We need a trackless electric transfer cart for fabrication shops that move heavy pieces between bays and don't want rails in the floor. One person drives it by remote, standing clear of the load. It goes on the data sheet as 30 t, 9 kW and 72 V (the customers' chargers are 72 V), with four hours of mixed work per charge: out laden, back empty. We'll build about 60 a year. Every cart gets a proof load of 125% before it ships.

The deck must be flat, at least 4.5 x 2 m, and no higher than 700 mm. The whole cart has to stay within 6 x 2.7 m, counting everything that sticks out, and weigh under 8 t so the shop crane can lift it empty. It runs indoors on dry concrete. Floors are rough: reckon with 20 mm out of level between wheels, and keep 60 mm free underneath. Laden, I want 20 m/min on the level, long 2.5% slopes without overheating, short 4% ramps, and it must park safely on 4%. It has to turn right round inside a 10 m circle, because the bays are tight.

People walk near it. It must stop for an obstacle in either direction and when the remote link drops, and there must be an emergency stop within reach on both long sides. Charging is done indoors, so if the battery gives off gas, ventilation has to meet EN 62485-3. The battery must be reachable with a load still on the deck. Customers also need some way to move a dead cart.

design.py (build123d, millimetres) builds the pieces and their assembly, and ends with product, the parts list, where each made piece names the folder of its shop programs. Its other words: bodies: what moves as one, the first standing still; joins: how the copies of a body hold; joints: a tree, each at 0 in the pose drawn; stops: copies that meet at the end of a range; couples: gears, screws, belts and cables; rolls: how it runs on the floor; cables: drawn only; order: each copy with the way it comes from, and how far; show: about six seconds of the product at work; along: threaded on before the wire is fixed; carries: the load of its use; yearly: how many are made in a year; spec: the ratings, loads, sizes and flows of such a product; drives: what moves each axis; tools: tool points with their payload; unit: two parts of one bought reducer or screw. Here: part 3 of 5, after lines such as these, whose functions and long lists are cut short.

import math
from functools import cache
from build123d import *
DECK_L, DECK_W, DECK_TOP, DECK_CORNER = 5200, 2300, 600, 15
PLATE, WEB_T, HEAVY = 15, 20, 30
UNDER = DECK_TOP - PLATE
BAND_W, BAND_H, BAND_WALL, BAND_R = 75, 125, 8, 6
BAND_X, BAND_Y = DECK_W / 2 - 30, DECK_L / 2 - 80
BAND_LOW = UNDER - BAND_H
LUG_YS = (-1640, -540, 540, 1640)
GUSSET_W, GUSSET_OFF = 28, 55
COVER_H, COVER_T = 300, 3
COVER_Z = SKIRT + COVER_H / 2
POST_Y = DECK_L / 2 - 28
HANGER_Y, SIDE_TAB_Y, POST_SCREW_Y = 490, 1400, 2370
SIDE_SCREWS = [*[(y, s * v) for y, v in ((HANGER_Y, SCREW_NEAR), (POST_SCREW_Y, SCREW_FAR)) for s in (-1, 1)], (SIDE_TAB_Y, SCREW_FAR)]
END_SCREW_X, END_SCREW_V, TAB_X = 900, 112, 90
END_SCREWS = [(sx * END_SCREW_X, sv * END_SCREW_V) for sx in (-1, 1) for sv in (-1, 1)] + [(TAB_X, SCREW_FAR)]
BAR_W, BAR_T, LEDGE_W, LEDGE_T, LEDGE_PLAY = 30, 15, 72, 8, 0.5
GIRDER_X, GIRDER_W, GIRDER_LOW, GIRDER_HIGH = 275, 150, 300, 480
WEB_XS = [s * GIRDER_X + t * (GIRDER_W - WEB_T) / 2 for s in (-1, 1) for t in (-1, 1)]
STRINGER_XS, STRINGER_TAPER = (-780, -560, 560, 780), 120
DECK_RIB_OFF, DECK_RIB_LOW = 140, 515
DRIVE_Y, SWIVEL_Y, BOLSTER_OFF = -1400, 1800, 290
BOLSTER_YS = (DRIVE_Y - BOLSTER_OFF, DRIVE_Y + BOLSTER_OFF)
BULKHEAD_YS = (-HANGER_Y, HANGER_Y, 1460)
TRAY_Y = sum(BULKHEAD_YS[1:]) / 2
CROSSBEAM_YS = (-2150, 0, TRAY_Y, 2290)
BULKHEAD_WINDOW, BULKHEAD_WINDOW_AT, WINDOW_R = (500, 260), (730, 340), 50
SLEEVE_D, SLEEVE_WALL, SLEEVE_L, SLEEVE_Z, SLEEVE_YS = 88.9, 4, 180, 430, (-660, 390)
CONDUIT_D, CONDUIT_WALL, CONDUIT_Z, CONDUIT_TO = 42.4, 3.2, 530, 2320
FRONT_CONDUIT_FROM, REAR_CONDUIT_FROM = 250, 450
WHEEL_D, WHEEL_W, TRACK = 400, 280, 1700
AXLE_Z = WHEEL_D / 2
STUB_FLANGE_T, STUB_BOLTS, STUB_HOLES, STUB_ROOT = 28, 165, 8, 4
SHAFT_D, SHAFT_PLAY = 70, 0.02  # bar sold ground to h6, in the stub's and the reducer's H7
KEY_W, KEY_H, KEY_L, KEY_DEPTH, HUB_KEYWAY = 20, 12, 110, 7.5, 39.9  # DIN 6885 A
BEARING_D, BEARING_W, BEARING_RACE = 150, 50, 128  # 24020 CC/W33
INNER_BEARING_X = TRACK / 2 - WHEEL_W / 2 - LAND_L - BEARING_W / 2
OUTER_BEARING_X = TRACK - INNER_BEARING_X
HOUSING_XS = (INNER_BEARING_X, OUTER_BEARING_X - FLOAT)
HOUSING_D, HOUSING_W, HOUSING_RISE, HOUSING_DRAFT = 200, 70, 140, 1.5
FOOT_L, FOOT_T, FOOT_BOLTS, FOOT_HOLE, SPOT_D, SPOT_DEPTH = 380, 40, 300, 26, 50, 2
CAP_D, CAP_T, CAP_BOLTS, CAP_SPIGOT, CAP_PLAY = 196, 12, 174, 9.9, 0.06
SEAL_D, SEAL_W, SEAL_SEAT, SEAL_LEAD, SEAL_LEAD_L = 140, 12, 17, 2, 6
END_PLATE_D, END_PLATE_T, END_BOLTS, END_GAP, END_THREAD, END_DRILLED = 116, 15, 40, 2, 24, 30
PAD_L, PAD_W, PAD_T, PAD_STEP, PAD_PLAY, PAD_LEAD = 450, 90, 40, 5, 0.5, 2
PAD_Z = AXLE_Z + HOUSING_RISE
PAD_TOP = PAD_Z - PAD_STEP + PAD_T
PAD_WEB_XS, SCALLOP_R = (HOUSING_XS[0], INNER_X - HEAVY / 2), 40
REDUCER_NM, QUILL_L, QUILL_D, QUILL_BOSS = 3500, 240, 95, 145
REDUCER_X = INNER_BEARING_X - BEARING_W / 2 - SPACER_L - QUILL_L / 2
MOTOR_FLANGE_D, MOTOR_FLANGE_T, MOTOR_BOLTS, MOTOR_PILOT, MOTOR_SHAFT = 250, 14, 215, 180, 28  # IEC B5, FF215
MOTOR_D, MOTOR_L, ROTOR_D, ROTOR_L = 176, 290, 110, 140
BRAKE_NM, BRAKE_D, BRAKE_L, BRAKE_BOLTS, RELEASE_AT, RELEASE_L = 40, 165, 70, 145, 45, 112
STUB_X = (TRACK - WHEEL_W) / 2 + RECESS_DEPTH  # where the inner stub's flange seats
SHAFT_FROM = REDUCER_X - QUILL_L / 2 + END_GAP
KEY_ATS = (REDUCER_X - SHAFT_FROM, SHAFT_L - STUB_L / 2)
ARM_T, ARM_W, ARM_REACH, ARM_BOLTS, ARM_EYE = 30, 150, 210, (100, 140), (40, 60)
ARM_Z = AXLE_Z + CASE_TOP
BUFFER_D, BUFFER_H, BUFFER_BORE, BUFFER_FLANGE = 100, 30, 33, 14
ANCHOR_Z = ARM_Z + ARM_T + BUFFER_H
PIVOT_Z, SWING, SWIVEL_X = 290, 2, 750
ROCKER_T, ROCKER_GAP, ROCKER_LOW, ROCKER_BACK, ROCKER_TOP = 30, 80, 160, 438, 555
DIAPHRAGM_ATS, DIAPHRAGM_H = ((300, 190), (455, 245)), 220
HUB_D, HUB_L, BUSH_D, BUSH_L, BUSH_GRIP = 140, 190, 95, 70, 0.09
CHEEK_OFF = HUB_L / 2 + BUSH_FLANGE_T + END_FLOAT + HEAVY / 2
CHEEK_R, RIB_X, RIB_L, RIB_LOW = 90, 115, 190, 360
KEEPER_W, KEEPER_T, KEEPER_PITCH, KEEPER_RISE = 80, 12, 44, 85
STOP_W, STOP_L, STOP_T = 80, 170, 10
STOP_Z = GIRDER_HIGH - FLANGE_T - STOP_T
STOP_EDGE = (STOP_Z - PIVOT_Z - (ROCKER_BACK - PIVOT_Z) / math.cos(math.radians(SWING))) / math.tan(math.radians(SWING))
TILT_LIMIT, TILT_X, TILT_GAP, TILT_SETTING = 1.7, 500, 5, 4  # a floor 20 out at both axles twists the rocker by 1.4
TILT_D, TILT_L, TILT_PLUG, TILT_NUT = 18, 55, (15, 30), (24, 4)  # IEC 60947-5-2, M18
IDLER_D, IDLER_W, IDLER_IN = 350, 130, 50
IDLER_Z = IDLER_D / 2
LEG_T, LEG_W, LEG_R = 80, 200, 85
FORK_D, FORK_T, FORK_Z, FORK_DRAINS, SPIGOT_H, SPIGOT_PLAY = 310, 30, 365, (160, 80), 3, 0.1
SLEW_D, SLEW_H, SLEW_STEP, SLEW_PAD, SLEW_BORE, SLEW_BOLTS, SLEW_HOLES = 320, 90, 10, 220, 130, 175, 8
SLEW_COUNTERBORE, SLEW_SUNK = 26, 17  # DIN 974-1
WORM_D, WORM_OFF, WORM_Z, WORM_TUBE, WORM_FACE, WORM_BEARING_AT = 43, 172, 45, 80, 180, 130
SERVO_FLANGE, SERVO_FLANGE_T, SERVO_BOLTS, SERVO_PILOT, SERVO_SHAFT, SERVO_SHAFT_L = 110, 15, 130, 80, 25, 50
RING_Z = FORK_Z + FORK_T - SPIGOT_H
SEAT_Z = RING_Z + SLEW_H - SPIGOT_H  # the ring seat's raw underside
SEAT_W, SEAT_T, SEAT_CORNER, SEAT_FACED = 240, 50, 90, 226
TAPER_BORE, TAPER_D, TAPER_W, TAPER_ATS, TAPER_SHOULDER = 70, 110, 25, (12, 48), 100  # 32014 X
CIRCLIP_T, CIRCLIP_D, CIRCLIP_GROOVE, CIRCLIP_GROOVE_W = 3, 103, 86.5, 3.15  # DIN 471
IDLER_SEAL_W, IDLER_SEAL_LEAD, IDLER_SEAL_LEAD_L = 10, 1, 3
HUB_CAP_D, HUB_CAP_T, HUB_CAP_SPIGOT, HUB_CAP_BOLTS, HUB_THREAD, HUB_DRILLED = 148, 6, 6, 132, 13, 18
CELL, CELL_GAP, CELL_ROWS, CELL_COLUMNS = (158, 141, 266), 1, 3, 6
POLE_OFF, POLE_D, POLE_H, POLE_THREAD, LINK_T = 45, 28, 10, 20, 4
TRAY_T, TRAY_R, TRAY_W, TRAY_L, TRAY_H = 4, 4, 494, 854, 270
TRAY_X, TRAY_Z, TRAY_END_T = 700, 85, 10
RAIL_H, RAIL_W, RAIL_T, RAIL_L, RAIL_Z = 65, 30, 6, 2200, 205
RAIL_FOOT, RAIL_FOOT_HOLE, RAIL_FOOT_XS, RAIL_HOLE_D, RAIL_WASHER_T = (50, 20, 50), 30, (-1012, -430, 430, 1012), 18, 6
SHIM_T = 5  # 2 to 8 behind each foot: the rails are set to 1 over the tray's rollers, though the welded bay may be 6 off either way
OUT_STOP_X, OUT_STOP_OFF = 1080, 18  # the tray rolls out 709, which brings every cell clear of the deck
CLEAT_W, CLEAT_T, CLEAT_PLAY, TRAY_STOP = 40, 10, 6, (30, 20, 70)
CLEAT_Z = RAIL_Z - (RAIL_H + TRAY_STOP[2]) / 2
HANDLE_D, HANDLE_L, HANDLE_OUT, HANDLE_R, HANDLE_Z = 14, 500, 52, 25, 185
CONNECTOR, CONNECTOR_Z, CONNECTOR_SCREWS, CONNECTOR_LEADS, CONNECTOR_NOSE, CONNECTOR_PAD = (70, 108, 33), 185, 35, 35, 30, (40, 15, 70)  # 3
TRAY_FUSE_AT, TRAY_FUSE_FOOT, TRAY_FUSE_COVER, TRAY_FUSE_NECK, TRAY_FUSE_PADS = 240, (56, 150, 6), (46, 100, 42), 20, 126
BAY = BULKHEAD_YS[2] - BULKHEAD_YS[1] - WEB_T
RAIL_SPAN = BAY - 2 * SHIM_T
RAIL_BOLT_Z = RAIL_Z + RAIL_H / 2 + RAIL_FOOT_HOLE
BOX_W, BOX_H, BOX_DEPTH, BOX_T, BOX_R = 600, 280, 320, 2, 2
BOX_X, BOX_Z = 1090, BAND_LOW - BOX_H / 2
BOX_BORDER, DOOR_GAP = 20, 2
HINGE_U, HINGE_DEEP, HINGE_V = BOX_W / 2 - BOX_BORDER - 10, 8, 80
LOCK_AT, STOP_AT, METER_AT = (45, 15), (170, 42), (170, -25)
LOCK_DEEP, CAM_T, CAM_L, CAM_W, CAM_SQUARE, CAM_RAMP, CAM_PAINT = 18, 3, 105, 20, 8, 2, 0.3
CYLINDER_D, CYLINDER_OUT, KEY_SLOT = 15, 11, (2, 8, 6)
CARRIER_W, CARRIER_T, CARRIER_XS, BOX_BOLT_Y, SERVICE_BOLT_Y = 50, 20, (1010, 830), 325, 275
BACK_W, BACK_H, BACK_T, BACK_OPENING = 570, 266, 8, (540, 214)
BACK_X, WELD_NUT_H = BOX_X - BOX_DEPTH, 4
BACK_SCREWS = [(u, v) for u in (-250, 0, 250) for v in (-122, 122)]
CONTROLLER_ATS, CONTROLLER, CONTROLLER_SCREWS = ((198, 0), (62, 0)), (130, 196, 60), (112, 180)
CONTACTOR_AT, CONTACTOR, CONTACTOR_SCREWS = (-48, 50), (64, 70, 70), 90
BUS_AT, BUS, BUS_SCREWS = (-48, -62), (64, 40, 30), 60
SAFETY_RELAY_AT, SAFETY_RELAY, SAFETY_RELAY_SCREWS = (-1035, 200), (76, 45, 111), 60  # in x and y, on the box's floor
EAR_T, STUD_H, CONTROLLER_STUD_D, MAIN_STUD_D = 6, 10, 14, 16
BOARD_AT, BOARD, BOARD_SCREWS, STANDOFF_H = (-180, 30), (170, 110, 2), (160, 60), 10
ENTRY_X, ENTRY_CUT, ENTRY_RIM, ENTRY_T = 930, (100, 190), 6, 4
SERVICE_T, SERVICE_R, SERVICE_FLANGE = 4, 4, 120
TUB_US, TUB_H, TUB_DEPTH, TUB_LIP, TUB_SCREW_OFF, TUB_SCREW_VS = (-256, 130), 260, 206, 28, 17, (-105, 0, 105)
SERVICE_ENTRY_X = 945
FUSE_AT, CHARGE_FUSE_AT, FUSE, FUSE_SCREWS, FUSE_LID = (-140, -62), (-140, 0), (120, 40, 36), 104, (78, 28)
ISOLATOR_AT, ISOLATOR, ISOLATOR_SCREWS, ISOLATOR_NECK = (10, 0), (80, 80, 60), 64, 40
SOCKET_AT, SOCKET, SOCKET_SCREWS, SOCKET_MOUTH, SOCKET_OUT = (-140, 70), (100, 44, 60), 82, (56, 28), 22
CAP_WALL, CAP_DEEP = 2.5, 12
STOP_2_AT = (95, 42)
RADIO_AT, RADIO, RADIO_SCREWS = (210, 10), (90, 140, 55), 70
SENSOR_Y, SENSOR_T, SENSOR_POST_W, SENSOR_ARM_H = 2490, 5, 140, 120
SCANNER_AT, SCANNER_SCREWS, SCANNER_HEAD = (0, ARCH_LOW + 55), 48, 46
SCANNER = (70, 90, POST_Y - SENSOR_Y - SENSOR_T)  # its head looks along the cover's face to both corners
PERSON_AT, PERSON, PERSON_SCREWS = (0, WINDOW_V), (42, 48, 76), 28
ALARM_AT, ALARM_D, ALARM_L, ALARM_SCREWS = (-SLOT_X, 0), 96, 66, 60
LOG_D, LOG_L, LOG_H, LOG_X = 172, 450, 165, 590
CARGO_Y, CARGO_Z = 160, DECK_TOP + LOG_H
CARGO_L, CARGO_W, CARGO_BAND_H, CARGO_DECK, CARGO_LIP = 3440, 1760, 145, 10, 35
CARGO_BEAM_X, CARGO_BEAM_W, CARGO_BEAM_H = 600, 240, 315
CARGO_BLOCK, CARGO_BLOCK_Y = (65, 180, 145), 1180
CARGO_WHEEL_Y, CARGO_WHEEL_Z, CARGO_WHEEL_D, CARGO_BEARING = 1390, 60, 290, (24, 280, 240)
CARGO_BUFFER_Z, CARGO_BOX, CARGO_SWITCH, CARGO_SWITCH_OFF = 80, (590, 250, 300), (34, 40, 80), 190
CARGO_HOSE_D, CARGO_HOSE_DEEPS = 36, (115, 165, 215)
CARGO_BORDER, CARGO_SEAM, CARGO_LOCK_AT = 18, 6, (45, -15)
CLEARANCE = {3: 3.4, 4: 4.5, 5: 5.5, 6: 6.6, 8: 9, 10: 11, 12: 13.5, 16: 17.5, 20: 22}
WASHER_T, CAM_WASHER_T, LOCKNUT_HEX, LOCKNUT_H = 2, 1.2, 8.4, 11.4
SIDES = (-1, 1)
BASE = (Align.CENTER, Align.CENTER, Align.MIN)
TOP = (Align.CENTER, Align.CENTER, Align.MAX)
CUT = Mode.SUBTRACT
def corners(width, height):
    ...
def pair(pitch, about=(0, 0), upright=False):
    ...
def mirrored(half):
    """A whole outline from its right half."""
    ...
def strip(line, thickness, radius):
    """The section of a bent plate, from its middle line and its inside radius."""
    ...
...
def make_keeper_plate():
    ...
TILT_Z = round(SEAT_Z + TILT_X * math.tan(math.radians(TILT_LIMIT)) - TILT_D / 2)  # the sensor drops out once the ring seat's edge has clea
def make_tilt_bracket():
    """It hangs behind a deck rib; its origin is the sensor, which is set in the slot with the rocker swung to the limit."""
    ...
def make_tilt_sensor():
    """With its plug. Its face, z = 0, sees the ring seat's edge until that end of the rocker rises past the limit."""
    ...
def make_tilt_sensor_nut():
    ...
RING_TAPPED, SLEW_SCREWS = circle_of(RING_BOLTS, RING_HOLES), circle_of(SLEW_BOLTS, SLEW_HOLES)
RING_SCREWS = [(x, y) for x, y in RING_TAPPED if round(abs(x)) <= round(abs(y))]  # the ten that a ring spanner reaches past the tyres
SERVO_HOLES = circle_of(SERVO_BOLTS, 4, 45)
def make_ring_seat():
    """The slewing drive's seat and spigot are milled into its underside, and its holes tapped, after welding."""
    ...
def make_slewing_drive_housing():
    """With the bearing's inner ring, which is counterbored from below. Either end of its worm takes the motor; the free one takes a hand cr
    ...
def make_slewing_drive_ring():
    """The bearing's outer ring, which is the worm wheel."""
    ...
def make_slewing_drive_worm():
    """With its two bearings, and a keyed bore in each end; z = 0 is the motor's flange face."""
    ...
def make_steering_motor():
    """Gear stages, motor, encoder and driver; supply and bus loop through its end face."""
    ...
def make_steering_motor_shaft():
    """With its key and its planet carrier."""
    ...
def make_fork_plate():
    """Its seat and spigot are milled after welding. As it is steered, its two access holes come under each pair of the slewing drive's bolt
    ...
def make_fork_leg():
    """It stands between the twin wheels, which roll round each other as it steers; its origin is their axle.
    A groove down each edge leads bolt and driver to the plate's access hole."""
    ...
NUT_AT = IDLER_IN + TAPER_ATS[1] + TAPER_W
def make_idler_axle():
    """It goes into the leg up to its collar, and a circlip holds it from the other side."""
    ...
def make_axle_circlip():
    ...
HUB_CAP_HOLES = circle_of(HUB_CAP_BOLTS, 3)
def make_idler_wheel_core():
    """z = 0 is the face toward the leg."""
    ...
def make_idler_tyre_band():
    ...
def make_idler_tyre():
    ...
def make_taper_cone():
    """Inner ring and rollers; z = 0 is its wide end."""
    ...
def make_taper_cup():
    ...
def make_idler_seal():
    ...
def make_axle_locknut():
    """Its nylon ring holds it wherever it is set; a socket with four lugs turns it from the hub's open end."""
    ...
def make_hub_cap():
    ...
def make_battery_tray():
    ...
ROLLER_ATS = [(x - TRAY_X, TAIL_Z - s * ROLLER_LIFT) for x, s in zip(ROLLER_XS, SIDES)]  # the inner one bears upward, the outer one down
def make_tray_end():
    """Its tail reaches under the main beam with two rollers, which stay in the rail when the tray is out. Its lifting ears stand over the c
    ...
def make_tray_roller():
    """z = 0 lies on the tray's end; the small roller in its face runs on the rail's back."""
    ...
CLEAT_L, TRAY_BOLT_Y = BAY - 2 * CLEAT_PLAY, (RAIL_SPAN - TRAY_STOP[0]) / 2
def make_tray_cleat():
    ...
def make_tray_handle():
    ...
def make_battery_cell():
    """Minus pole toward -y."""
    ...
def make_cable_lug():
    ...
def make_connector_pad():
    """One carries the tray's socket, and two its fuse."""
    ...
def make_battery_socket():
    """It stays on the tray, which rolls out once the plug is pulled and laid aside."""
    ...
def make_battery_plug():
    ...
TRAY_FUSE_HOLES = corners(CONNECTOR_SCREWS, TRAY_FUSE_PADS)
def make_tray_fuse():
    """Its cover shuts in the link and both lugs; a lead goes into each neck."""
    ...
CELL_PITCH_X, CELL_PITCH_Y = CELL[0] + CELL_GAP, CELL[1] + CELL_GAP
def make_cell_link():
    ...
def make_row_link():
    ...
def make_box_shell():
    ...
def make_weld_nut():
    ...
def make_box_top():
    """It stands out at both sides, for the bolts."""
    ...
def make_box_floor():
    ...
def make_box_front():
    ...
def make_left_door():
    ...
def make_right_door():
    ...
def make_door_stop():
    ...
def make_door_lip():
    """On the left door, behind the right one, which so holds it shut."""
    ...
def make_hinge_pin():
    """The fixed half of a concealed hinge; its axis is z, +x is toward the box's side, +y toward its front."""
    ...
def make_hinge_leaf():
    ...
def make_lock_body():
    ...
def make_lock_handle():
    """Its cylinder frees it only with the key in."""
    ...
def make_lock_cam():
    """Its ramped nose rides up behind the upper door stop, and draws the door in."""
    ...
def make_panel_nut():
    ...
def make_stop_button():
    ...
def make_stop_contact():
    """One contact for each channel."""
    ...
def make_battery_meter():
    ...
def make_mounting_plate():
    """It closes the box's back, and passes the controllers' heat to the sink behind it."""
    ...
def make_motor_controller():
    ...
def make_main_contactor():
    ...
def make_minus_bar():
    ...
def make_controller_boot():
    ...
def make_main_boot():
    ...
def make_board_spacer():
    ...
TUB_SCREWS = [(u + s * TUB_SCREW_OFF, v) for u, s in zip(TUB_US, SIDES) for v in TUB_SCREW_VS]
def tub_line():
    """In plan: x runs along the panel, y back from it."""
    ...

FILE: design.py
def make_service_shell():
    """With its two ends it shuts in every live terminal behind the service panel."""
    with BuildPart() as part:
        extrude(strip(tub_line(), BOX_T, BOX_R), TUB_H / 2, both=True)
        with BuildSketch(Plane.YZ):
            with Locations((BOX_X - SERVICE_T - SERVICE_ENTRY_X, 0)):
                RectangleRounded(*ENTRY_CUT, 12)
        extrude(amount=-BOX_W, mode=CUT)
        with BuildSketch(Plane.XZ):
            with Locations(TUB_SCREWS):
                Circle(CLEARANCE[5] / 2)
        extrude(amount=-BOX_T, mode=CUT)
    return part.part


def make_service_end():
    with BuildPart() as part:
        with BuildSketch() as plan:
            with Locations((sum(TUB_US) / 2, 0)):
                Rectangle(TUB_US[1] - TUB_US[0], TUB_DEPTH, align=(Align.CENTER, Align.MIN))
            fillet(plan.vertices().group_by(Axis.Y)[-1], BOX_R + BOX_T)
        extrude(amount=BOX_T / 2, both=True)
    return part.part


TAPPED = 12


def panel_device(size, holes, studs=()):
    """A case with two tapped holes in its back, and its terminals on top."""
    with BuildPart() as part:
        with BuildSketch():
            RectangleRounded(*size[:2], 5)
        extrude(amount=size[2])
        with Locations(holes):
            Cylinder(2.5, TAPPED, align=BASE, mode=CUT)
        for u, v in studs:
            with Locations((u, v, size[2])):
                Cylinder(8, STUD_H, align=BASE)
    return part.part


FUSE_STUDS, ISOLATOR_STUDS, SOCKET_STUDS = pair(70), pair(40), [*pair(44), (0, 0)]


def make_main_fuse():
    """Its lid stands through the panel, so the link is changed from outside."""
    case = panel_device(FUSE, pair(FUSE_SCREWS), FUSE_STUDS)
    with BuildPart() as part:
        add(case)
        with BuildSketch():
            RectangleRounded(*FUSE_LID, 3)
        extrude(amount=-12)
    return part.part


def make_charge_fuse():
    return make_main_fuse()


def make_isolator():
    case = panel_device(ISOLATOR, pair(ISOLATOR_SCREWS), ISOLATOR_STUDS)
    with BuildPart() as part:
        add(case)
        Cylinder(ISOLATOR_NECK / 2, 12, align=TOP)
        Box(12, ISOLATOR_NECK - 4, 30, align=TOP)
    return part.part


def make_charging_socket():
    case = panel_device(SOCKET, pair(SOCKET_SCREWS), SOCKET_STUDS)
    with BuildPart() as part:
        add(case)
        Box(*SOCKET_MOUTH, SOCKET_OUT, align=TOP)
        with Locations([(u, v, -SERVICE_T) for u, v in pair(26)]):
            Box(21, 20, SOCKET_OUT, align=TOP, mode=CUT)
    return part.part


def make_socket_cap():
    """Drawn stretched over the socket's mouth."""
    with BuildPart() as part:
        with BuildSketch(Plane.XY.offset(-CAP_WALL)):
            RectangleRounded(*(v + 2 * CAP_WALL for v in SOCKET_MOUTH), CAP_WALL)
        extrude(amount=CAP_WALL + CAP_DEEP)
        Box(*SOCKET_MOUTH, CAP_DEEP, align=BASE, mode=CUT)
    return part.part


def make_radio_receiver():
    case = panel_device(RADIO, pair(RADIO_SCREWS), [(0, 0)])
    with BuildPart() as part:
        add(case)
        with Locations(Location((0, -RADIO[1] / 2, RADIO[2] - 12), (90, 0, 0))):
            Cylinder(5, 110, align=BASE)  # its aerial hangs below the panel
    return part.part


SAFETY_RELAY_STUDS = {"channels": (-20, 0), "contacts": (20, 0)}


def make_safety_relay():
    return panel_device(SAFETY_RELAY, pair(SAFETY_RELAY_SCREWS), SAFETY_RELAY_STUDS.values())


def make_sector_scanner():
    _, height, depth = SCANNER
    case = panel_device(SCANNER, pair(SCANNER_SCREWS))
    with BuildPart() as part:
        add(case)
        with Locations(Location((0, 0, depth + COVER_T + 2), (90, 0, 0))):
            Cylinder(SCANNER_HEAD / 2, height - 30)
    return part.part


def make_person_sensor():
    case = panel_device(PERSON, pair(PERSON_SCREWS, upright=True))
    with BuildPart() as part:
        add(case)
        with Locations([(u, v, PERSON[2]) for u, v in pair(20, upright=True)]):
            Cylinder(8, 2, align=TOP, mode=CUT)  # sender and receiver
    return part.part


def make_alarm():
    with BuildPart() as part:
        Cylinder(ALARM_D / 2, ALARM_L, align=BASE)
        fillet(part.edges().sort_by(Axis.Z)[-1], 25)
        with Locations(pair(ALARM_SCREWS)):
            Cylinder(2.5, TAPPED, align=BASE, mode=CUT)
    return part.part


# ---------------------------------------------------------------- screws

def hex_bolt(d, length):
    flats, height = {8: (13, 5.3), 10: (16, 6.4), 12: (18, 7.5), 16: (24, 10), 20: (30, 12.5), 24: (36, 15)}[d]
    with BuildPart() as part:
        with BuildSketch():
            RegularPolygon(flats / 2, 6, major_radius=False)
        extrude(amount=height)
        Cylinder(d / 2, length, align=TOP)
    return part.part


def socket_screw(d, length, button=False):
    head, height, key = {8: (14, 4.4, 5)}[d] if button else {3: (5.5, 3, 2.5), 5: (8.5, 5, 4), 6: (10, 6, 5), 8: (13, 8, 6), 12: (18, 12, 10), 16: (24, 16, 14)}[d]
    with BuildPart() as part:
        Cylinder(head / 2, height, align=BASE)
        if button:
            fillet(part.edges().sort_by(Axis.Z)[-1], height - 0.7)
        Cylinder(d / 2, length, align=TOP)
        with BuildSketch(Plane.XY.offset(height)):
            RegularPolygon(key / 2, 6, major_radius=False)
        extrude(amount=-height / 2, mode=CUT)
    return part.part


def make_out_stop_nut():
    """Self-locking, with its collar."""
    with BuildPart() as part:
        with BuildSketch():
            RegularPolygon(8, 6, major_radius=False)
            Circle(5, mode=CUT)
        extrude(amount=LOCKNUT_HEX)
        revolve(half_section([(5, LOCKNUT_HEX), (7.5, LOCKNUT_HEX), (6.4, LOCKNUT_H), (5, LOCKNUT_H)]), Axis.Z)
    return part.part


def make_cam_washer():
    return tube(15, 4.85, CAM_WASHER_T)


def make_housing_washer():
    return tube(44, 9.5, 4)


def make_rail_washer():
    return tube(30, 8.5, RAIL_WASHER_T)


def make_washer():
    return tube(20, 4.75, WASHER_T)


# ---------------------------------------------------------------- cargo; its z = 0 is the underside of its beams

def make_log():
    with BuildPart() as part:
        Cylinder(LOG_D / 2, LOG_L, rotation=(0, 90, 0))
        Box(LOG_L, LOG_D, LOG_H, mode=Mode.INTERSECT)
    return part.part


def make_cargo_deck():
    with BuildPart() as part:
        with BuildSketch(Plane.XY.offset(CARGO_BEAM_H)):
            Rectangle(CARGO_W, CARGO_L)
            Rectangle(CARGO_W - 20, CARGO_L - 20, mode=CUT)
            with GridLocations(1, CARGO_L / 6, 1, 5):
                Rectangle(CARGO_W, 10)
        extrude(amount=CARGO_BAND_H)
        with Locations((0, 0, CARGO_BEAM_H + CARGO_BAND_H)):
            Box(CARGO_W + 2 * CARGO_LIP, CARGO_L + 2 * CARGO_LIP, CARGO_DECK, align=BASE)
        with Locations([(x, y, CARGO_BEAM_H) for x, y in corners(CARGO_W + CARGO_BLOCK[0], 2 * CARGO_BLOCK_Y)]):
            Box(*CARGO_BLOCK, align=BASE)
    return part.part


def make_cargo_beam():
    """A box beam, open below at its wheels, with its end plates, gussets and bearing plates; +x is outward."""
    half, reach = CARGO_BEAM_W / 2, CARGO_W / 2 - CARGO_BEAM_X
    with BuildPart() as part:
        Box(CARGO_BEAM_W, CARGO_L - 4, CARGO_BEAM_H, align=BASE)
        Box(CARGO_BEAM_W - 20, CARGO_L - 24, CARGO_BEAM_H - 10, align=BASE, mode=CUT)
        Box(CARGO_BEAM_W, 2 * CARGO_WHEEL_Y - CARGO_WHEEL_D - 60, 10, align=BASE)
        for s in SIDES:
            with BuildSketch(Plane.XZ.offset(s * (CARGO_L / 2 - 5))):
                Polygon((-half, CARGO_BEAM_H), (-half, -20), (20 - half, -40), (half - 25, -40), (half, 0), (half, CARGO_BEAM_H), align=None)
            extrude(amount=5, both=True)
            with BuildSketch(Plane.XZ.offset(s * (CARGO_L / 2 - 12))):
                Polygon((half, 40), (reach - 10, CARGO_BEAM_H), (half, CARGO_BEAM_H), align=None)
            extrude(amount=5, both=True)
            with Locations((half, s * CARGO_WHEEL_Y, 0)):
                Box(*CARGO_BEARING, align=BASE)
                with Locations((0, 0, CARGO_BEARING[2])):
                    Box(40, CARGO_BEARING[1], 20, align=BASE)
                with Locations((0, 0, CARGO_WHEEL_Z)):
                    Cylinder(45, 25, rotation=(0, 90, 0), align=BASE)
    return part.part


def make_cargo_wheel():
    r, half = CARGO_WHEEL_D / 2, CARGO_BEAM_W / 2 - 12
    with BuildPart() as part:
        revolve(half_section([(0, -half + 2), (35, -half + 2), (35, -55), (r + 15, -55), (r + 15, -38), (r, -34), (r, 50), (r - 30, 50), (r - 35, 20), (35, 20), (35, half), (0, half)]), Axis.Z)
    return part.part


def make_cargo_buffer():
    with BuildPart() as part:
        Cylinder(40, 90, align=BASE)
        fillet(part.edges().sort_by(Axis.Z)[-1], 10)
        with Locations((0, 0, 65)):
            Torus(41, 4, mode=CUT)
    return part.part


def make_cargo_box():
    """Its doors face +z."""
    width, depth, height = CARGO_BOX
    wide, high = width - 2 * CARGO_BORDER, height - 2 * CARGO_BORDER
    with BuildPart() as part:
        Box(width, height, depth, align=TOP)
        with BuildSketch():
            Rectangle(wide, high)
            with Locations(pair((wide - CARGO_SEAM) / 2)):
                Rectangle((wide - 3 * CARGO_SEAM) / 2, high - 2 * CARGO_SEAM, mode=CUT)
        extrude(amount=-15, mode=CUT)
        with BuildSketch():
            with Locations(CARGO_LOCK_AT):
                RectangleRounded(28, 88, 6)
        extrude(amount=3)
        with Locations(CARGO_LOCK_AT):
            with Locations((0, 18)):
                Box(18, 44, 9, align=BASE)  # the handle
            with Locations((0, -16, CYLINDER_OUT)):
                Cylinder(CYLINDER_D / 2, CYLINDER_OUT, align=TOP)
                Box(*KEY_SLOT, align=TOP, mode=CUT)
        with Locations((width / 2, 0, -10)):
            Box(40, 55, 30, align=TOP)
    return part.part


def make_cargo_hose():
    """A cable hose that hangs beside the box; its origin is its lower end."""
    with BuildPart() as part:
        Cylinder(CARGO_HOSE_D / 2, CARGO_BOX[2], align=BASE)
        fillet(part.edges().sort_by(Axis.Z)[0], CARGO_HOSE_D / 3)
    return part.part


def make_cargo_button():
    with BuildPart() as part:
        revolve(half_section([(0, 0), (14, 0), (14, 18), (29, 24), (29, 31), (20, 37), (0, 39)]), Axis.Z)
    return part.part


def make_cargo_meter():
    with BuildPart() as part:
        with BuildSketch():
            RectangleRounded(46, 34, 3)
        extrude(amount=7)
        with Locations((0, 0, 7)):
            Box(32, 18, 1, align=TOP, mode=CUT)
    return part.part


def make_cargo_switch():
    """A limit switch with its lever."""
    with BuildPart() as part:
        Box(*CARGO_SWITCH, align=(Align.MAX, Align.CENTER, Align.MIN))
        with Locations((-CARGO_SWITCH[0] / 2, 0, 0)):
            Cylinder(7, 45, align=TOP)
    return part.part


def make_cargo_lead():
    """From one limit switch up to the deck, and down to the other."""
    with BuildPart() as part:
        with BuildLine(Plane.YZ) as way:
            FilletPolyline(*mirrored([(CARGO_SWITCH_OFF, CARGO_SWITCH[2]), (CARGO_SWITCH_OFF, CARGO_SWITCH[2] + 30), (25, CARGO_BEAM_H - 20)]), radius=25)
        with BuildSketch(Plane(way.line @ 0, z_dir=way.line % 0)):
            Circle(4)
        sweep()
    return part.part


# ---------------------------------------------------------------- where things stand

PX, NX, PY, NY, PZ, NZ = (1, 0, 0), (-1, 0, 0), (0, 1, 0), (0, -1, 0), (0, 0, 1), (0, 0, -1)


def place(origin, z_dir, x_dir=None):
    return Location(Plane(origin, x_dir=x_dir, z_dir=z_dir))


def across(y, x=0, z=0):
    """A plate that stands across the cart, drawn in x and z."""
    return place((x, y, z), NY, PX)


def along(x, y=0, z=0):
    """A plate that stands along the cart, drawn in y and z."""
    return place((x, y, z), PX, PY)


FLIP = Rot(180, 0, 0)
QUARTERS = (Rot(0, 0, 180), Rot(180, 0, 0), Rot(0, 180, 0), Location())  # front left, front right, rear left, rear right
ENDS = (Location(), Rot(0, 0, 180))  # what is drawn at the front end stands at the rear too
BAND_PLACES = [place((s * (BAND_X - BAND_W / 2), 0, UNDER - BAND_H / 2), (0, -s, 0), (s, 0, 0)) for s in SIDES]
FOUR_CORNERS = [(s, t) for s in SIDES for t in SIDES]
CONDUIT_ENDS = ((-CONDUIT_TO, NY), (REAR_CONDUIT_FROM, NY), (FRONT_CONDUIT_FROM, PY), (CONDUIT_TO, PY))
TRIMMED = ((0, -1), (1, -1), (1, 1))  # bulkhead and side
RAIL_FEET = [(x, t) for t in SIDES for x in RAIL_FOOT_XS]
RAIL_BOLTS = [place((x, TRAY_Y + t * (BAY / 2 + WEB_T), RAIL_BOLT_Z), (0, t, 0)) for x, t in RAIL_FEET]
CARRIER_ATS = (-CARRIER_XS[0], -CARRIER_XS[1], CARRIER_XS[0])


def on_axle(side, x):
    """On the drive axle, z outward and x up."""
    return place((side * x, DRIVE_Y, AXLE_Z), (side, 0, 0), PZ)


def at_reducer(side):
    return Pos(side * REDUCER_X, DRIVE_Y, AXLE_Z)


def at_motor(side):
    return at_reducer(side) * Location(INPUT_PLANE)


def at_housing_face(side, k, face):
    """The inboard (-1) or outboard (1) face of the inner (0) or outer (1) housing, z out of it."""
    return on_axle(side, HOUSING_XS[k] + face * HOUSING_W / 2) * (FLIP if face < 0 else Location())


SEALED_FACES = ((0, -1), (0, 1), (1, -1))
END_PLATES = ((SHAFT_FROM - END_GAP - END_PLATE_T / 2, FLIP), (STUB_X + END_PLATE_T / 2, Location()), (OUTER_BEARING_X + (BEARING_W + END_PLATE_T) / 2, Location()))
AT_STUBS = [(on_axle(s, STUB_X) * FLIP, on_axle(s, TRACK - STUB_X)) for s in SIDES]  # inner, outer
KEEPER_FACE = SWIVEL_Y + CHEEK_OFF + HEAVY / 2
AT_HUB = across(SWIVEL_Y + HUB_L / 2, z=PIVOT_Z)
AT_KEEPER = place((0, KEEPER_FACE, PIVOT_Z), PY, NX)
IDLERS = [place((s * SWIVEL_X + t * IDLER_IN, SWIVEL_Y, IDLER_Z), (t, 0, 0), PZ) for s, t in FOUR_CORNERS]
AT_SWIVELS = [Pos(s * SWIVEL_X, SWIVEL_Y) * Rot(0, 0, 90 - 90 * s) for s in SIDES]

AT_SERVOS = [place((s * (SWIVEL_X + WORM_OFF), SWIVEL_Y + WORM_FACE, RING_Z + WORM_Z), PY, NX) for s in SIDES]
AT_TILT_BRACKETS = [place((s * TILT_X, DECK_RIB_YS[1] + WEB_T / 2, TILT_Z), PY, NX) for s in SIDES]
AT_TILT_SENSORS = [place((s * TILT_X, SWIVEL_Y + SEAT_W / 2 + TILT_GAP, TILT_Z), PY, NX) for s in SIDES]
TAPER_PLACES = (Pos(0, 0, TAPER_ATS[0]), Pos(0, 0, TAPER_ATS[1] + TAPER_W) * FLIP)
TRAYS = [Pos(s * TRAY_X, TRAY_Y, TRAY_Z) * Rot(0, 0, 90 - 90 * s) for s in SIDES]
CELL_XS = [(i - (CELL_ROWS - 1) / 2) * CELL_PITCH_X for i in range(CELL_ROWS)]
CELL_YS = [(j - (CELL_COLUMNS - 1) / 2) * CELL_PITCH_Y for j in range(CELL_COLUMNS)]
LINK_Z, END_POLE = TRAY_T + CELL[2] + POLE_H, CELL_YS[-1] + POLE_OFF
AT_LUGS = [at * Pos(s * CELL_XS[-1], s * END_POLE, LINK_Z) for at in TRAYS for s in SIDES]  # minus, then plus
TRAY_BOLTS = [at * along(TRAY_W / 2 + CLEAT_T, s * TRAY_BOLT_Y, CLEAT_Z - TRAY_Z) for at in TRAYS for s in SIDES]
OUT_STOPS = [(s * OUT_STOP_X, TRAY_Y + t * (RAIL_SPAN / 2 - OUT_STOP_OFF)) for s, t in FOUR_CORNERS]
AT_CONNECTORS = [place((s * (TRAY_X + TRAY_W / 2 + CONNECTOR_PAD[1]), TRAY_Y, TRAY_Z + CONNECTOR_Z), (s, 0, 0), (0, 0, -s)) for s in SIDES]
AT_TRAY_FUSES = [at * Pos(s * CONNECTOR_LEADS / 2, TRAY_FUSE_AT) for s, at in zip(SIDES, AT_CONNECTORS)]  # in line with the socket's lower pole
AT_PADS = [*AT_CONNECTORS, *[at * Pos(*p) for at in AT_TRAY_FUSES for p in pair(TRAY_FUSE_PADS, upright=True)]]
BOX_BOLTS = [*[place((-x, s * BOX_BOLT_Y, BAND_LOW - BOX_T), NZ) for x in CARRIER_XS for s in SIDES],
             *[place((CARRIER_XS[0], s * SERVICE_BOLT_Y, BAND_LOW - SERVICE_T), NZ) for s in SIDES]]
AT_DOORS = place((-BOX_X, 0, BOX_Z), NX, NY)
AT_BACK = place((-BACK_X, 0, BOX_Z), NX, NY)
AT_SERVICE = place((BOX_X - SERVICE_T, 0, BOX_Z), NX, NY)
AT_TUB = place((BOX_X - SERVICE_T, 0, BOX_Z), NZ, NY)
AT_SENSORS = [end * across(-SENSOR_Y, z=COVER_Z) for end in ENDS]
AT_BOARD = AT_BACK * Pos(*BOARD_AT, STANDOFF_H)
AT_SAFETY_RELAY = Pos(*SAFETY_RELAY_AT, BAND_LOW - BOX_H + BOX_T)
AT_STOPS = (AT_DOORS * Pos(*STOP_AT), AT_SERVICE * Pos(*STOP_2_AT, -SERVICE_T) * FLIP)
HINGES = [place((HINGE_DEEP - BOX_X, s * HINGE_U, BOX_Z + t * HINGE_V), (0, 0, s), (0, s, 0)) for s in (1, -1) for t in SIDES]
AT_CARGO = Pos(0, CARGO_Y, CARGO_Z)
AT_CARGO_BOX = AT_CARGO * across(2 - CARGO_L / 2, z=CARGO_BEAM_H - CARGO_BOX[2] / 2)
AT_CARGO_SWITCHES = AT_CARGO * Pos(-CARGO_BEAM_X - CARGO_BEAM_W / 2, CARGO_WHEEL_Y)

if __name__ == "__main__":
    deck_plate, crossbeam, bolster, bulkhead = make_deck_plate(), make_crossbeam(), make_bolster(), make_bulkhead()
    front_web, rear_web, front_flange, rear_flange = make_front_web(), make_rear_web(), make_front_flange(), make_rear_flange()
    side_band, end_band, lifting_lug, lug_gusset, corner_post = make_side_band(), make_end_band(), make_lifting_lug(), make_lug_gusset(), make_corner_post()
    cover_hanger, cover_tab, end_ledge, box_carrier, stop_pad = make_cover_hanger(), make_cover_tab(), make_end_ledge(), make_box_carrier(), make_stop_pad()
    front_stringer, middle_stringer, rear_stringer = make_front_stringer(), make_middle_stringer(), make_rear_stringer()
    deck_rib, tray_stop, service_end = make_deck_rib(), make_tray_stop(), make_service_end()
    cable_sleeve, bearing_pad, pad_web, torque_anchor = make_cable_sleeve(), make_bearing_pad(), make_pad_web(), make_torque_anchor()
    rocker_cheek, cheek_rib, battery_rail, sensor_bracket = make_rocker_cheek(), make_cheek_rib(), make_battery_rail(), make_sensor_bracket()
    side_cover, end_cover = make_side_cover(), make_end_cover()
    drive_core, drive_band, drive_tyre, drive_shaft, key = make_drive_wheel_core(), make_drive_tyre_band(), make_drive_tyre(), make_drive_shaft(), make_key()
    inner_stub, outer_stub = make_inner_stub_axle(), make_outer_stub_axle()
    spacer, end_plate, housing, seal_cover, blind_cover = make_shaft_spacer(), make_shaft_end_plate(), make_bearing_housing(), make_seal_cover(), make_blind_cover()
    roller_inner, roller_outer, drive_seal, nipple = make_roller_inner_ring(), make_roller_outer_ring(), make_drive_seal(), make_grease_nipple()
    reducer_case, reducer_output, reducer_input = make_reducer_case(), make_reducer_output(), make_reducer_input()
    stator, rotor, brake_magnet, brake_disc = make_motor_stator(), make_motor_rotor(), make_brake_magnet(), make_brake_disc()
    torque_arm, rubber_buffer, buffer_sleeve = make_torque_arm(), make_rubber_buffer(), make_buffer_sleeve()
    rocker_plate, diaphragm, rocker_bush, ring_seat = make_rocker_plate(), make_rocker_diaphragm(), make_rocker_bush(), make_ring_seat()
    slew_housing, slew_ring, slew_worm = make_slewing_drive_housing(), make_slewing_drive_ring(), make_slewing_drive_worm()
    steering_motor, steering_shaft, fork_plate, fork_leg, idler_axle = make_steering_motor(), make_steering_motor_shaft(), make_fork_plate(), make_fork_leg(), make_idler_axle()
    idler_core, idler_band, idler_tyre, cone, cup = make_idler_wheel_core(), make_idler_tyre_band(), make_idler_tyre(), make_taper_cone(), make_taper_cup()
    idler_seal, locknut, hub_cap, circlip = make_idler_seal(), make_axle_locknut(), make_hub_cap(), make_axle_circlip()
    tray_roller, tray_handle, out_stop_nut = make_tray_roller(), make_tray_handle(), make_out_stop_nut()
    tray, tray_end, cleat, cell, short_link, row_link = make_battery_tray(), make_tray_end(), make_tray_cleat(), make_battery_cell(), make_cell_link(), make_row_link()
    cable_lug, weld_nut, sleeve_bush, conduit_bush = make_cable_lug(), make_weld_nut(), make_sleeve_bush(), make_conduit_bush()
    connector_pad, battery_socket, battery_plug, small_washer = make_connector_pad(), make_battery_socket(), make_battery_plug(), make_washer()
    door_stop, hinge_pin, hinge_leaf, panel_nut = make_door_stop(), make_hinge_pin(), make_hinge_leaf(), make_panel_nut()
    stop_button, stop_contact, controller, board_spacer = make_stop_button(), make_stop_contact(), make_motor_controller(), make_board_spacer()
    scanner, person_sensor, alarm, washer = make_sector_scanner(), make_person_sensor(), make_alarm(), make_housing_washer()
    log, cargo_beam, cargo_wheel, cargo_buffer = make_log(), make_cargo_beam(), make_cargo_wheel(), make_cargo_buffer()
    cargo_switch, cargo_hose = make_cargo_switch(), make_cargo_hose()
    rail_foot, rail_shim, rail_washer, window_trim, tray_fuse = make_rail_foot(), make_rail_shim(), make_rail_washer(), make_window_trim(), make_tray_fuse()
    tilt_bracket, tilt_sensor, tilt_nut = make_tilt_bracket(), make_tilt_sensor(), make_tilt_sensor_nut()
    controller_boot, main_boot = make_controller_boot(), make_main_boot()
    m8x25, m10x20, m10x30, m10x80, m12x30, m12x35 = (hex_bolt(*size) for size in ((8, 25), (10, 20), (10, 30), (10, 80), (12, 30), (12, 35)))
    m12x50, m16x50, m20x130, m24x70 = (hex_bolt(*size) for size in ((12, 50), (16, 50), (20, 130), (24, 70)))
    m3x6, m5x12, m5x16, m6x16, m6x45 = (socket_screw(*size) for size in ((3, 6), (5, 12), (5, 16), (6, 16), (6, 45)))
    cap8x30, m8x80, cap12x30, cap16x55, cap16x90 = (socket_screw(*size) for size in ((8, 30), (8, 80), (12, 30), (16, 55), (16, 90)))
    button8x12 = socket_screw(8, 12, button=True)

    assembly = Compound(children=[
        *[Pos(0, 0, DECK_TOP - PLATE / 2) * turn * deck_plate for turn in QUARTERS],  # Deck plate
        *[along(x) * front_stringer for x in STRINGER_XS],  # Front stringer
        *[along(x) * middle_stringer for x in STRINGER_XS],  # Middle stringer
        *[along(x) * rear_stringer for x in STRINGER_XS],  # Rear stringer
        *[across(y) * crossbeam for y in CROSSBEAM_YS],  # Crossbeam
        *[across(y) * bolster for y in BOLSTER_YS],  # Bolster
        *[across(y) * bulkhead for y in BULKHEAD_YS],  # Bulkhead
        *[along(x) * front_web for x in WEB_XS],  # Front web
        *[along(x) * rear_web for x in WEB_XS],  # Rear web
        *[along(s * GIRDER_X) * front_flange for s in SIDES],  # Front flange
        *[along(s * GIRDER_X) * rear_flange for s in SIDES],  # Rear flange
        BAND_PLACES[0] * side_band,  # Side band-1
        BAND_PLACES[1] * make_vented_band(),  # Vented band-1
        *[place((s * DECK_RIB_FROM, y, (UNDER + DECK_RIB_LOW) / 2), (s, 0, 0), PZ) * deck_rib for s in SIDES for y in DECK_RIB_YS],  # Deck rib
        *[place((0, s * (BAND_Y - BAND_W / 2), UNDER - BAND_H / 2), (s, 0, 0), (0, s, 0)) * end_band for s in SIDES],  # End band
        *[place((s * BAND_X, y, UNDER), (0, -s, 0), (s, 0, 0)) * lifting_lug for s in SIDES for y in LUG_YS],  # Lifting lug
        *[place((s * BAND_X, y + t * GUSSET_OFF, UNDER), (0, -s, 0), (s, 0, 0)) * lug_gusset for s in SIDES for y in LUG_YS for t in SIDES],  # Lug gusset
        *[Pos(0, 0, COVER_Z) * turn * corner_post for turn in QUARTERS],  # Corner post
        *[place((s * (BAND_X - BAR_T / 2), t * HANGER_Y, BAND_LOW), NZ, PY) * cover_hanger for s, t in FOUR_CORNERS],  # Cover hanger
        *[end * Pos(0, -POST_Y, BAND_LOW - LEDGE_T) * end_ledge for end in ENDS],  # End ledge
        *[end * place((TAB_X, BAR_T / 2 - POST_Y, BAND_LOW - LEDGE_T), NZ, PX) * cover_tab for end in ENDS],  # Cover tab
        *[place((s * (BAND_X - BAR_T / 2), t * SIDE_TAB_Y, BAND_LOW - TAB_L), PZ, PY) * cover_tab for s, t in FOUR_CORNERS],  # Cover tab
        *[at * sensor_bracket for at in AT_SENSORS],  # Sensor bracket
        *[across(CARRIER_L / 2, x, BAND_LOW + CARRIER_T / 2) * box_carrier for x in CARRIER_ATS],  # Box carrier
        *[along(s * GIRDER_X - SLEEVE_L / 2, y, SLEEVE_Z) * cable_sleeve for y in SLEEVE_YS for s in SIDES],  # Cable sleeve
        across(FRONT_CONDUIT_FROM, z=CONDUIT_Z) * make_front_conduit(),  # Front conduit-1
        across(CONDUIT_TO, z=CONDUIT_Z) * make_rear_conduit(),  # Rear conduit-1
        *[place((s * GIRDER_X + t * SLEEVE_L / 2, y, SLEEVE_Z), (t, 0, 0)) * sleeve_bush for y in SLEEVE_YS for s in SIDES for t in SIDES],  # Sleeve bush
        *[place((0, y, CONDUIT_Z), way) * conduit_bush for y, way in CONDUIT_ENDS],  # Conduit bush
        *[along(s * x, DRIVE_Y, PAD_TOP) * pad_web for s in SIDES for x in PAD_WEB_XS],  # Pad web
        *[place((s * x, DRIVE_Y, PAD_Z - PAD_STEP), NZ, PY) * bearing_pad for s in SIDES for x in HOUSING_XS],  # Bearing pad
        *[Pos(s * REDUCER_X, BOLSTER_YS[0] + HEAVY / 2, ANCHOR_Z) * torque_anchor for s in SIDES],  # Torque anchor
        *[across(SWIVEL_Y + s * CHEEK_OFF, z=PIVOT_Z) * rocker_cheek for s in SIDES],  # Rocker cheek
        *[place((t * RIB_X, SWIVEL_Y + s * (CHEEK_OFF + HEAVY / 2), UNDER), (s, 0, 0), (0, s, 0)) * cheek_rib for s in SIDES for t in SIDES],  # Cheek rib
        *[across(SWIVEL_Y + STOP_L / 2, s * (STOP_EDGE - STOP_W / 2), STOP_Z + STOP_T / 2) * stop_pad for s in SIDES],  # Stop pad
        *[place((t * RAIL_L / 2, TRAY_Y + t * RAIL_SPAN / 2, RAIL_Z), (-t, 0, 0), NZ) * battery_rail for t in SIDES],  # Battery rail
        *[place((s * (TRAY_X + (TRAY_W - TRAY_STOP[1]) / 2), TRAY_Y + t * TRAY_BOLT_Y, CLEAT_Z - TRAY_STOP[2] / 2), PZ, PY) * tray_stop for s, t in FOUR_CORNERS],  # Tray stop
        *[Pos(x, TRAY_Y + t * (RAIL_SPAN - RAIL_FOOT[1]) / 2, RAIL_Z + RAIL_H / 2) * rail_foot for x, t in RAIL_FEET],  # Rail foot
        *[across(TRAY_Y + t * (RAIL_SPAN + SHIM_T) / 2, x, RAIL_BOLT_Z) * rail_shim for x, t in RAIL_FEET],  # Rail shim
        *[at * rail_washer for at in RAIL_BOLTS],  # Rail washer
        *[at * Pos(0, 0, RAIL_WASHER_T) * m12x50 for at in RAIL_BOLTS],  # Rail bolt
        *[place((s * BULKHEAD_WINDOW_AT[0], BULKHEAD_YS[k], BULKHEAD_WINDOW_AT[1]), (0, -s, 0), (s, 0, 0)) * window_trim for k, s in TRIMMED],  # Window trim
        *[at * tilt_bracket for at in AT_TILT_BRACKETS],  # Tilt bracket
        *[at * tilt_sensor for at in AT_TILT_SENSORS],  # Tilt sensor
        *[at * Pos(0, 0, z) * tilt_nut for z in (-TILT_NUT[1], SENSOR_T) for at in AT_TILT_BRACKETS],  # Tilt sensor nut

        *[along(s * (BAND_X + COVER_T / 2), z=COVER_Z) * turn * side_cover for s in SIDES for turn in QUARTERS[2:]],  # Side cover
        *[end * across(-POST_Y - COVER_T / 2, z=COVER_Z) * end_cover for end in ENDS],  # End cover
        *[place((s * (BAND_X + COVER_T), t * y, COVER_Z + v), (s, 0, 0)) * button8x12 for s in SIDES for t in SIDES for y, v in SIDE_SCREWS],  # Cover screw
        *[end * across(-POST_Y - COVER_T, x, COVER_Z + v) * button8x12 for end in ENDS for x, v in END_SCREWS],  # Cover screw

        *[on_axle(s, SHAFT_FROM) * drive_shaft for s in SIDES],  # Drive shaft
        *[on_axle(s, SHAFT_FROM + z) * Pos(SHAFT_D / 2 - KEY_DEPTH, 0) * key for s in SIDES for z in KEY_ATS],  # Key
        *[inner * inner_stub for inner, _ in AT_STUBS],  # Inner stub axle
        *[outer * outer_stub for _, outer in AT_STUBS],  # Outer stub axle
        *[at * Pos(*p, STUB_FLANGE_T) * cap16x55 for both in AT_STUBS for at in both for p in STUB_SCREWS],  # Stub screw
        *[on_axle(s, (TRACK - WHEEL_W) / 2) * drive_core for s in SIDES],  # Drive wheel core
        *[on_axle(s, (TRACK - WHEEL_W) / 2) * drive_band for s in SIDES],  # Drive tyre band
        *[on_axle(s, (TRACK - WHEEL_W) / 2) * drive_tyre for s in SIDES],  # Drive tyre
        *[on_axle(s, REDUCER_X + QUILL_L / 2) * spacer for s in SIDES],  # Shaft spacer
        *[on_axle(s, x) * roller_inner for s in SIDES for x in (INNER_BEARING_X, OUTER_BEARING_X)],  # Roller bearing inner ring
        *[on_axle(s, x) * roller_outer for s in SIDES for x in (INNER_BEARING_X, OUTER_BEARING_X)],  # Roller bearing outer ring
        *[on_axle(s, x) * end_plate for s in SIDES for x, _ in END_PLATES],  # Shaft end plate
        *[on_axle(s, x) * Pos(*p) * turn * Pos(0, 0, END_PLATE_T / 2) * m12x35 for s in SIDES for x, turn in END_PLATES for p in END_HOLES],  # End plate bolt
        *[on_axle(s, x) * housing for s in SIDES for x in HOUSING_XS],  # Bearing housing
        *[at_housing_face(s, *face) * seal_cover for s in SIDES for face in SEALED_FACES],  # Seal cover
        *[at_housing_face(s, *face) * Pos(0, 0, SEAL_SEAT - CAP_SPIGOT - SEAL_W) * drive_seal for s in SIDES for face in SEALED_FACES],  # Drive seal
        *[at_housing_face(s, 1, 1) * blind_cover for s in SIDES],  # Blind cover
        *[at_housing_face(s, k, face) * Pos(*p, CAP_T) * m8x25 for s in SIDES for k in (0, 1) for face in SIDES for p in CAP_HOLES],  # Bearing cover bolt
        *[on_axle(s, x) * NIPPLE_PLACE * nipple for s in SIDES for x in HOUSING_XS],  # Grease nipple
        *[place((s * x, DRIVE_Y + y, PAD_Z - FOOT_T + SPOT_DEPTH), NZ) * washer for s in SIDES for x in HOUSING_XS for y, _ in pair(FOOT_BOLTS)],  # Housing washer
        *[place((s * x, DRIVE_Y + y, PAD_Z - FOOT_T + SPOT_DEPTH - 4), NZ) * m24x70 for s in SIDES for x in HOUSING_XS for y, _ in pair(FOOT_BOLTS)],  # Housing bolt
        *[at_reducer(s) * reducer_case for s in SIDES],  # Reducer case
        *[on_axle(s, REDUCER_X) * reducer_output for s in SIDES],  # Reducer output
        *[at_motor(s) * reducer_input for s in SIDES],  # Reducer input
        *[at_motor(s) * stator for s in SIDES],  # Motor stator
        *[at_motor(s) * rotor for s in SIDES],  # Motor rotor
        *[at_motor(s) * Pos(*p, MOTOR_FLANGE_T) * cap12x30 for s in SIDES for p in MOTOR_HOLES],  # Motor screw
        *[at_motor(s) * Pos(0, 0, MOTOR_L) * brake_magnet for s in SIDES],  # Brake magnet
        *[at_motor(s) * Pos(0, 0, MOTOR_L) * brake_disc for s in SIDES],  # Brake disc
        *[at_motor(s) * Pos(*p, MOTOR_L + BRAKE_L) * m8x80 for s in SIDES for p in BRAKE_HOLES],  # Brake screw
        *[Pos(s * REDUCER_X, DRIVE_Y, ARM_Z) * torque_arm for s in SIDES],  # Torque arm
        *[Pos(s * REDUCER_X + x, DRIVE_Y + y, ARM_Z + ARM_T) * m16x50 for s in SIDES for x, y in corners(*ARM_BOLTS)],  # Torque arm bolt
        *[Pos(s * REDUCER_X, DRIVE_Y - ARM_REACH, z) * rubber_buffer for s in SIDES for z in (ARM_Z + ARM_T, ARM_Z - BUFFER_H)],  # Rubber buffer
        *[Pos(s * REDUCER_X, DRIVE_Y - ARM_REACH, ARM_Z - BUFFER_H) * buffer_sleeve for s in SIDES],  # Buffer sleeve
        *[place((s * REDUCER_X, DRIVE_Y - ARM_REACH, ARM_Z - BUFFER_H - BUFFER_FLANGE), NZ) * m20x130 for s in SIDES],  # Buffer bolt

        *[across(SWIVEL_Y + s * (ROCKER_GAP + ROCKER_T) / 2) * rocker_plate for s in SIDES],  # Rocker plate
        *[place((s * x, SWIVEL_Y, z), PZ, PY) * diaphragm for s in SIDES for x, z in DIAPHRAGM_ATS],  # Rocker diaphragm
        AT_HUB * make_rocker_hub(),  # Rocker hub-1
        *[place((0, SWIVEL_Y + s * HUB_L / 2, PIVOT_Z), (0, s, 0)) * rocker_bush for s in SIDES],  # Rocker bush
        *[at * Pos(0, 0, SEAT_Z) * ring_seat for at in AT_SWIVELS],  # Ring seat
        AT_KEEPER * make_rocker_pin(),  # Rocker pin-1
        AT_KEEPER * make_keeper_plate(),  # Keeper plate-1
        *[AT_KEEPER * Pos(*p, KEEPER_T) * m12x30 for p in KEEPER_ON_PIN + KEEPER_ON_CHEEK],  # Keeper bolt
        AT_HUB * HUB_NIPPLE * nipple,  # Grease nipple
        *[at * Pos(0, 0, RING_Z) * slew_housing for at in AT_SWIVELS],  # Slewing drive housing
        *[at * Pos(0, 0, RING_Z) * slew_ring for at in AT_SWIVELS],  # Slewing drive ring
        *[at * slew_worm for at in AT_SERVOS],  # Slewing drive worm
        *[at * Pos(*p, RING_Z + SLEW_STEP + SLEW_SUNK) * FLIP * cap16x90 for at in AT_SWIVELS for p in SLEW_SCREWS],  # Slewing drive bolt
        *[at * steering_motor for at in AT_SERVOS],  # Steering motor
        *[at * steering_shaft for at in AT_SERVOS],  # Steering motor shaft
        *[at * Pos(*p, SERVO_FLANGE_T) * cap8x30 for at in AT_SERVOS for p in SERVO_HOLES],  # Steering motor screw
        *[at * Pos(*p, FORK_Z) * FLIP * m16x50 for at in AT_SWIVELS for p in RING_SCREWS],  # Ring screw
        *[at * Pos(0, 0, FORK_Z) * fork_plate for at in AT_SWIVELS],  # Fork plate
        *[along(s * SWIVEL_X, SWIVEL_Y, IDLER_Z) * fork_leg for s in SIDES],  # Fork leg
        *[along(s * SWIVEL_X, SWIVEL_Y, IDLER_Z) * idler_axle for s in SIDES],  # Idler axle
        *[along(s * SWIVEL_X - LEG_T / 2 - CIRCLIP_T, SWIVEL_Y, IDLER_Z) * circlip for s in SIDES],  # Axle circlip
        *[at * idler_core for at in IDLERS],  # Idler wheel core
        *[at * idler_band for at in IDLERS],  # Idler tyre band
        *[at * idler_tyre for at in IDLERS],  # Idler tyre
        *[at * seat * cone for at in IDLERS for seat in TAPER_PLACES],  # Taper bearing cone

        *[at * seat * cup for at in IDLERS for seat in TAPER_PLACES],  # Taper bearing cup
        *[at * Pos(0, 0, IDLER_SEAL_W) * FLIP * idler_seal for at in IDLERS],  # Idler seal
        *[at * Pos(0, 0, NUT_AT - IDLER_IN) * locknut for at in IDLERS],  # Axle locknut
        *[at * Pos(0, 0, IDLER_W) * hub_cap for at in IDLERS],  # Hub cap
        *[at * Pos(*p, IDLER_W + HUB_CAP_T) * m6x16 for at in IDLERS for p in HUB_CAP_HOLES],  # Hub cap screw
        *[at * Pos(0, 0, IDLER_W + HUB_CAP_T) * nipple for at in IDLERS],  # Grease nipple

        *[at * across(0) * tray for at in TRAYS],  # Battery tray
        *[at * across(s * (TRAY_L + TRAY_END_T) / 2) * tray_end for at in TRAYS for s in SIDES],  # Tray end
        *[at * place((x, s * (TRAY_L / 2 + TRAY_END_T), z), (0, s, 0), PX) * tray_roller for at in TRAYS for s in SIDES for x, z in ROLLER_ATS],  # Tray roller
        *[at * place(((TRAY_W + CLEAT_T) / 2, CLEAT_L / 2, CLEAT_Z - TRAY_Z), NY, PZ) * cleat for at in TRAYS],  # Tray cleat
        *[at * Pos(TRAY_W / 2, 0, HANDLE_Z - TRAY_Z) * tray_handle for at in TRAYS],  # Tray handle
        *[place((*at, RAIL_Z - RAIL_H / 2), NZ) * m10x80 for at in OUT_STOPS],  # Out-stop bolt
        *[Pos(*at, RAIL_Z + RAIL_H / 2) * out_stop_nut for at in OUT_STOPS],  # Out-stop nut
        *[at * small_washer for at in TRAY_BOLTS + BOX_BOLTS],  # Washer
        *[at * Pos(0, 0, WASHER_T) * m10x30 for at in TRAY_BOLTS],  # Tray bolt
        *[at * Pos(x, y, TRAY_T) * Rot(0, 0, 180 * i) * cell for at in TRAYS for i, x in enumerate(CELL_XS) for y in CELL_YS],  # Battery cell
        *[at * Pos(x, y + CELL_PITCH_Y / 2, LINK_Z) * Rot(0, 0, 90) * short_link for at in TRAYS for x in CELL_XS for y in CELL_YS[:-1]],  # Cell link
        *[at * Pos(s * CELL_PITCH_X / 2, -s * END_POLE, LINK_Z) * row_link for at in TRAYS for s in SIDES],  # Row link
        *[at * cable_lug for at in AT_LUGS],  # Cable lug
        *[at * Pos(x, y + s * POLE_OFF, LINK_Z + LINK_T) * m10x20 for at in TRAYS for x in CELL_XS for y in CELL_YS for s in SIDES],  # Pole bolt
        *[at * place((-CONNECTOR_PAD[2] / 2, 0, -CONNECTOR_PAD[1] / 2), PX, PY) * connector_pad for at in AT_PADS],  # Connector pad
        *[at * battery_socket for at in AT_CONNECTORS],  # Battery socket
        *[at * battery_plug for at in AT_CONNECTORS],  # Battery plug
        *[at * Pos(*p, CONNECTOR[2]) * m6x45 for at in AT_CONNECTORS for p in pair(CONNECTOR_SCREWS)],  # Connector screw
        *[at * tray_fuse for at in AT_TRAY_FUSES],  # Tray fuse
        *[at * Pos(*p, TRAY_FUSE_FOOT[2]) * m6x16 for at in AT_TRAY_FUSES for p in TRAY_FUSE_HOLES],  # Holder screw

        Pos(BOX_T - BOX_X, 0, BOX_Z) * make_box_shell(),  # Box shell-1
        Pos(BOX_T - BOX_X, 0, BAND_LOW - BOX_T) * make_box_top(),  # Box top-1
        Pos(BOX_T - BOX_X, 0, BAND_LOW - BOX_H) * make_box_floor(),  # Box floor-1
        AT_DOORS * make_box_front(),  # Box front-1
        *[AT_DOORS * Pos(0, s * (BOX_H / 2 - BOX_BORDER), -BOX_T) * door_stop for s in SIDES],  # Door stop
        AT_DOORS * make_left_door(),  # Left door-1
        AT_DOORS * make_right_door(),  # Right door-1
        AT_DOORS * Pos(0, 0, -BOX_T) * make_door_lip(),  # Door lip-1
        *[at * hinge_pin for at in HINGES],  # Hinge pin
        *[at * hinge_leaf for at in HINGES],  # Hinge leaf
        AT_DOORS * Pos(*LOCK_AT) * make_lock_body(),  # Lock body-1
        AT_DOORS * Pos(*LOCK_AT) * make_lock_handle(),  # Lock handle-1
        AT_DOORS * Pos(*LOCK_AT, -LOCK_DEEP) * make_lock_cam(),  # Lock cam-1
        AT_DOORS * Pos(*METER_AT) * make_battery_meter(),  # Battery meter-1
        *[AT_DOORS * Pos(*at, -BOX_T) * panel_nut for at in (LOCK_AT, METER_AT)],  # Panel nut
        *[at * stop_button for at in AT_STOPS],  # Emergency stop button
        *[at * Pos(0, 0, -wall) * stop_contact for at, wall in zip(AT_STOPS, (BOX_T, SERVICE_T))],  # Stop contact
        AT_BACK * make_mounting_plate(),  # Mounting plate-1
        *[AT_BACK * Pos(*p, -BACK_T) * FLIP * m5x16 for p in BACK_SCREWS],  # Plate screw
        *[AT_BACK * Pos(*p, BOX_T) * weld_nut for p in BACK_SCREWS],  # Weld nut
        *[AT_SERVICE * Pos(*p, BOX_T) * weld_nut for p in TUB_SCREWS],  # Weld nut
        *[AT_BACK * Pos(*at) * controller for at in CONTROLLER_ATS],  # Motor controller
        AT_BACK * Pos(*CONTACTOR_AT) * make_main_contactor(),  # Main contactor-1
        AT_BACK * Pos(*BUS_AT) * make_minus_bar(),  # Minus bar-1
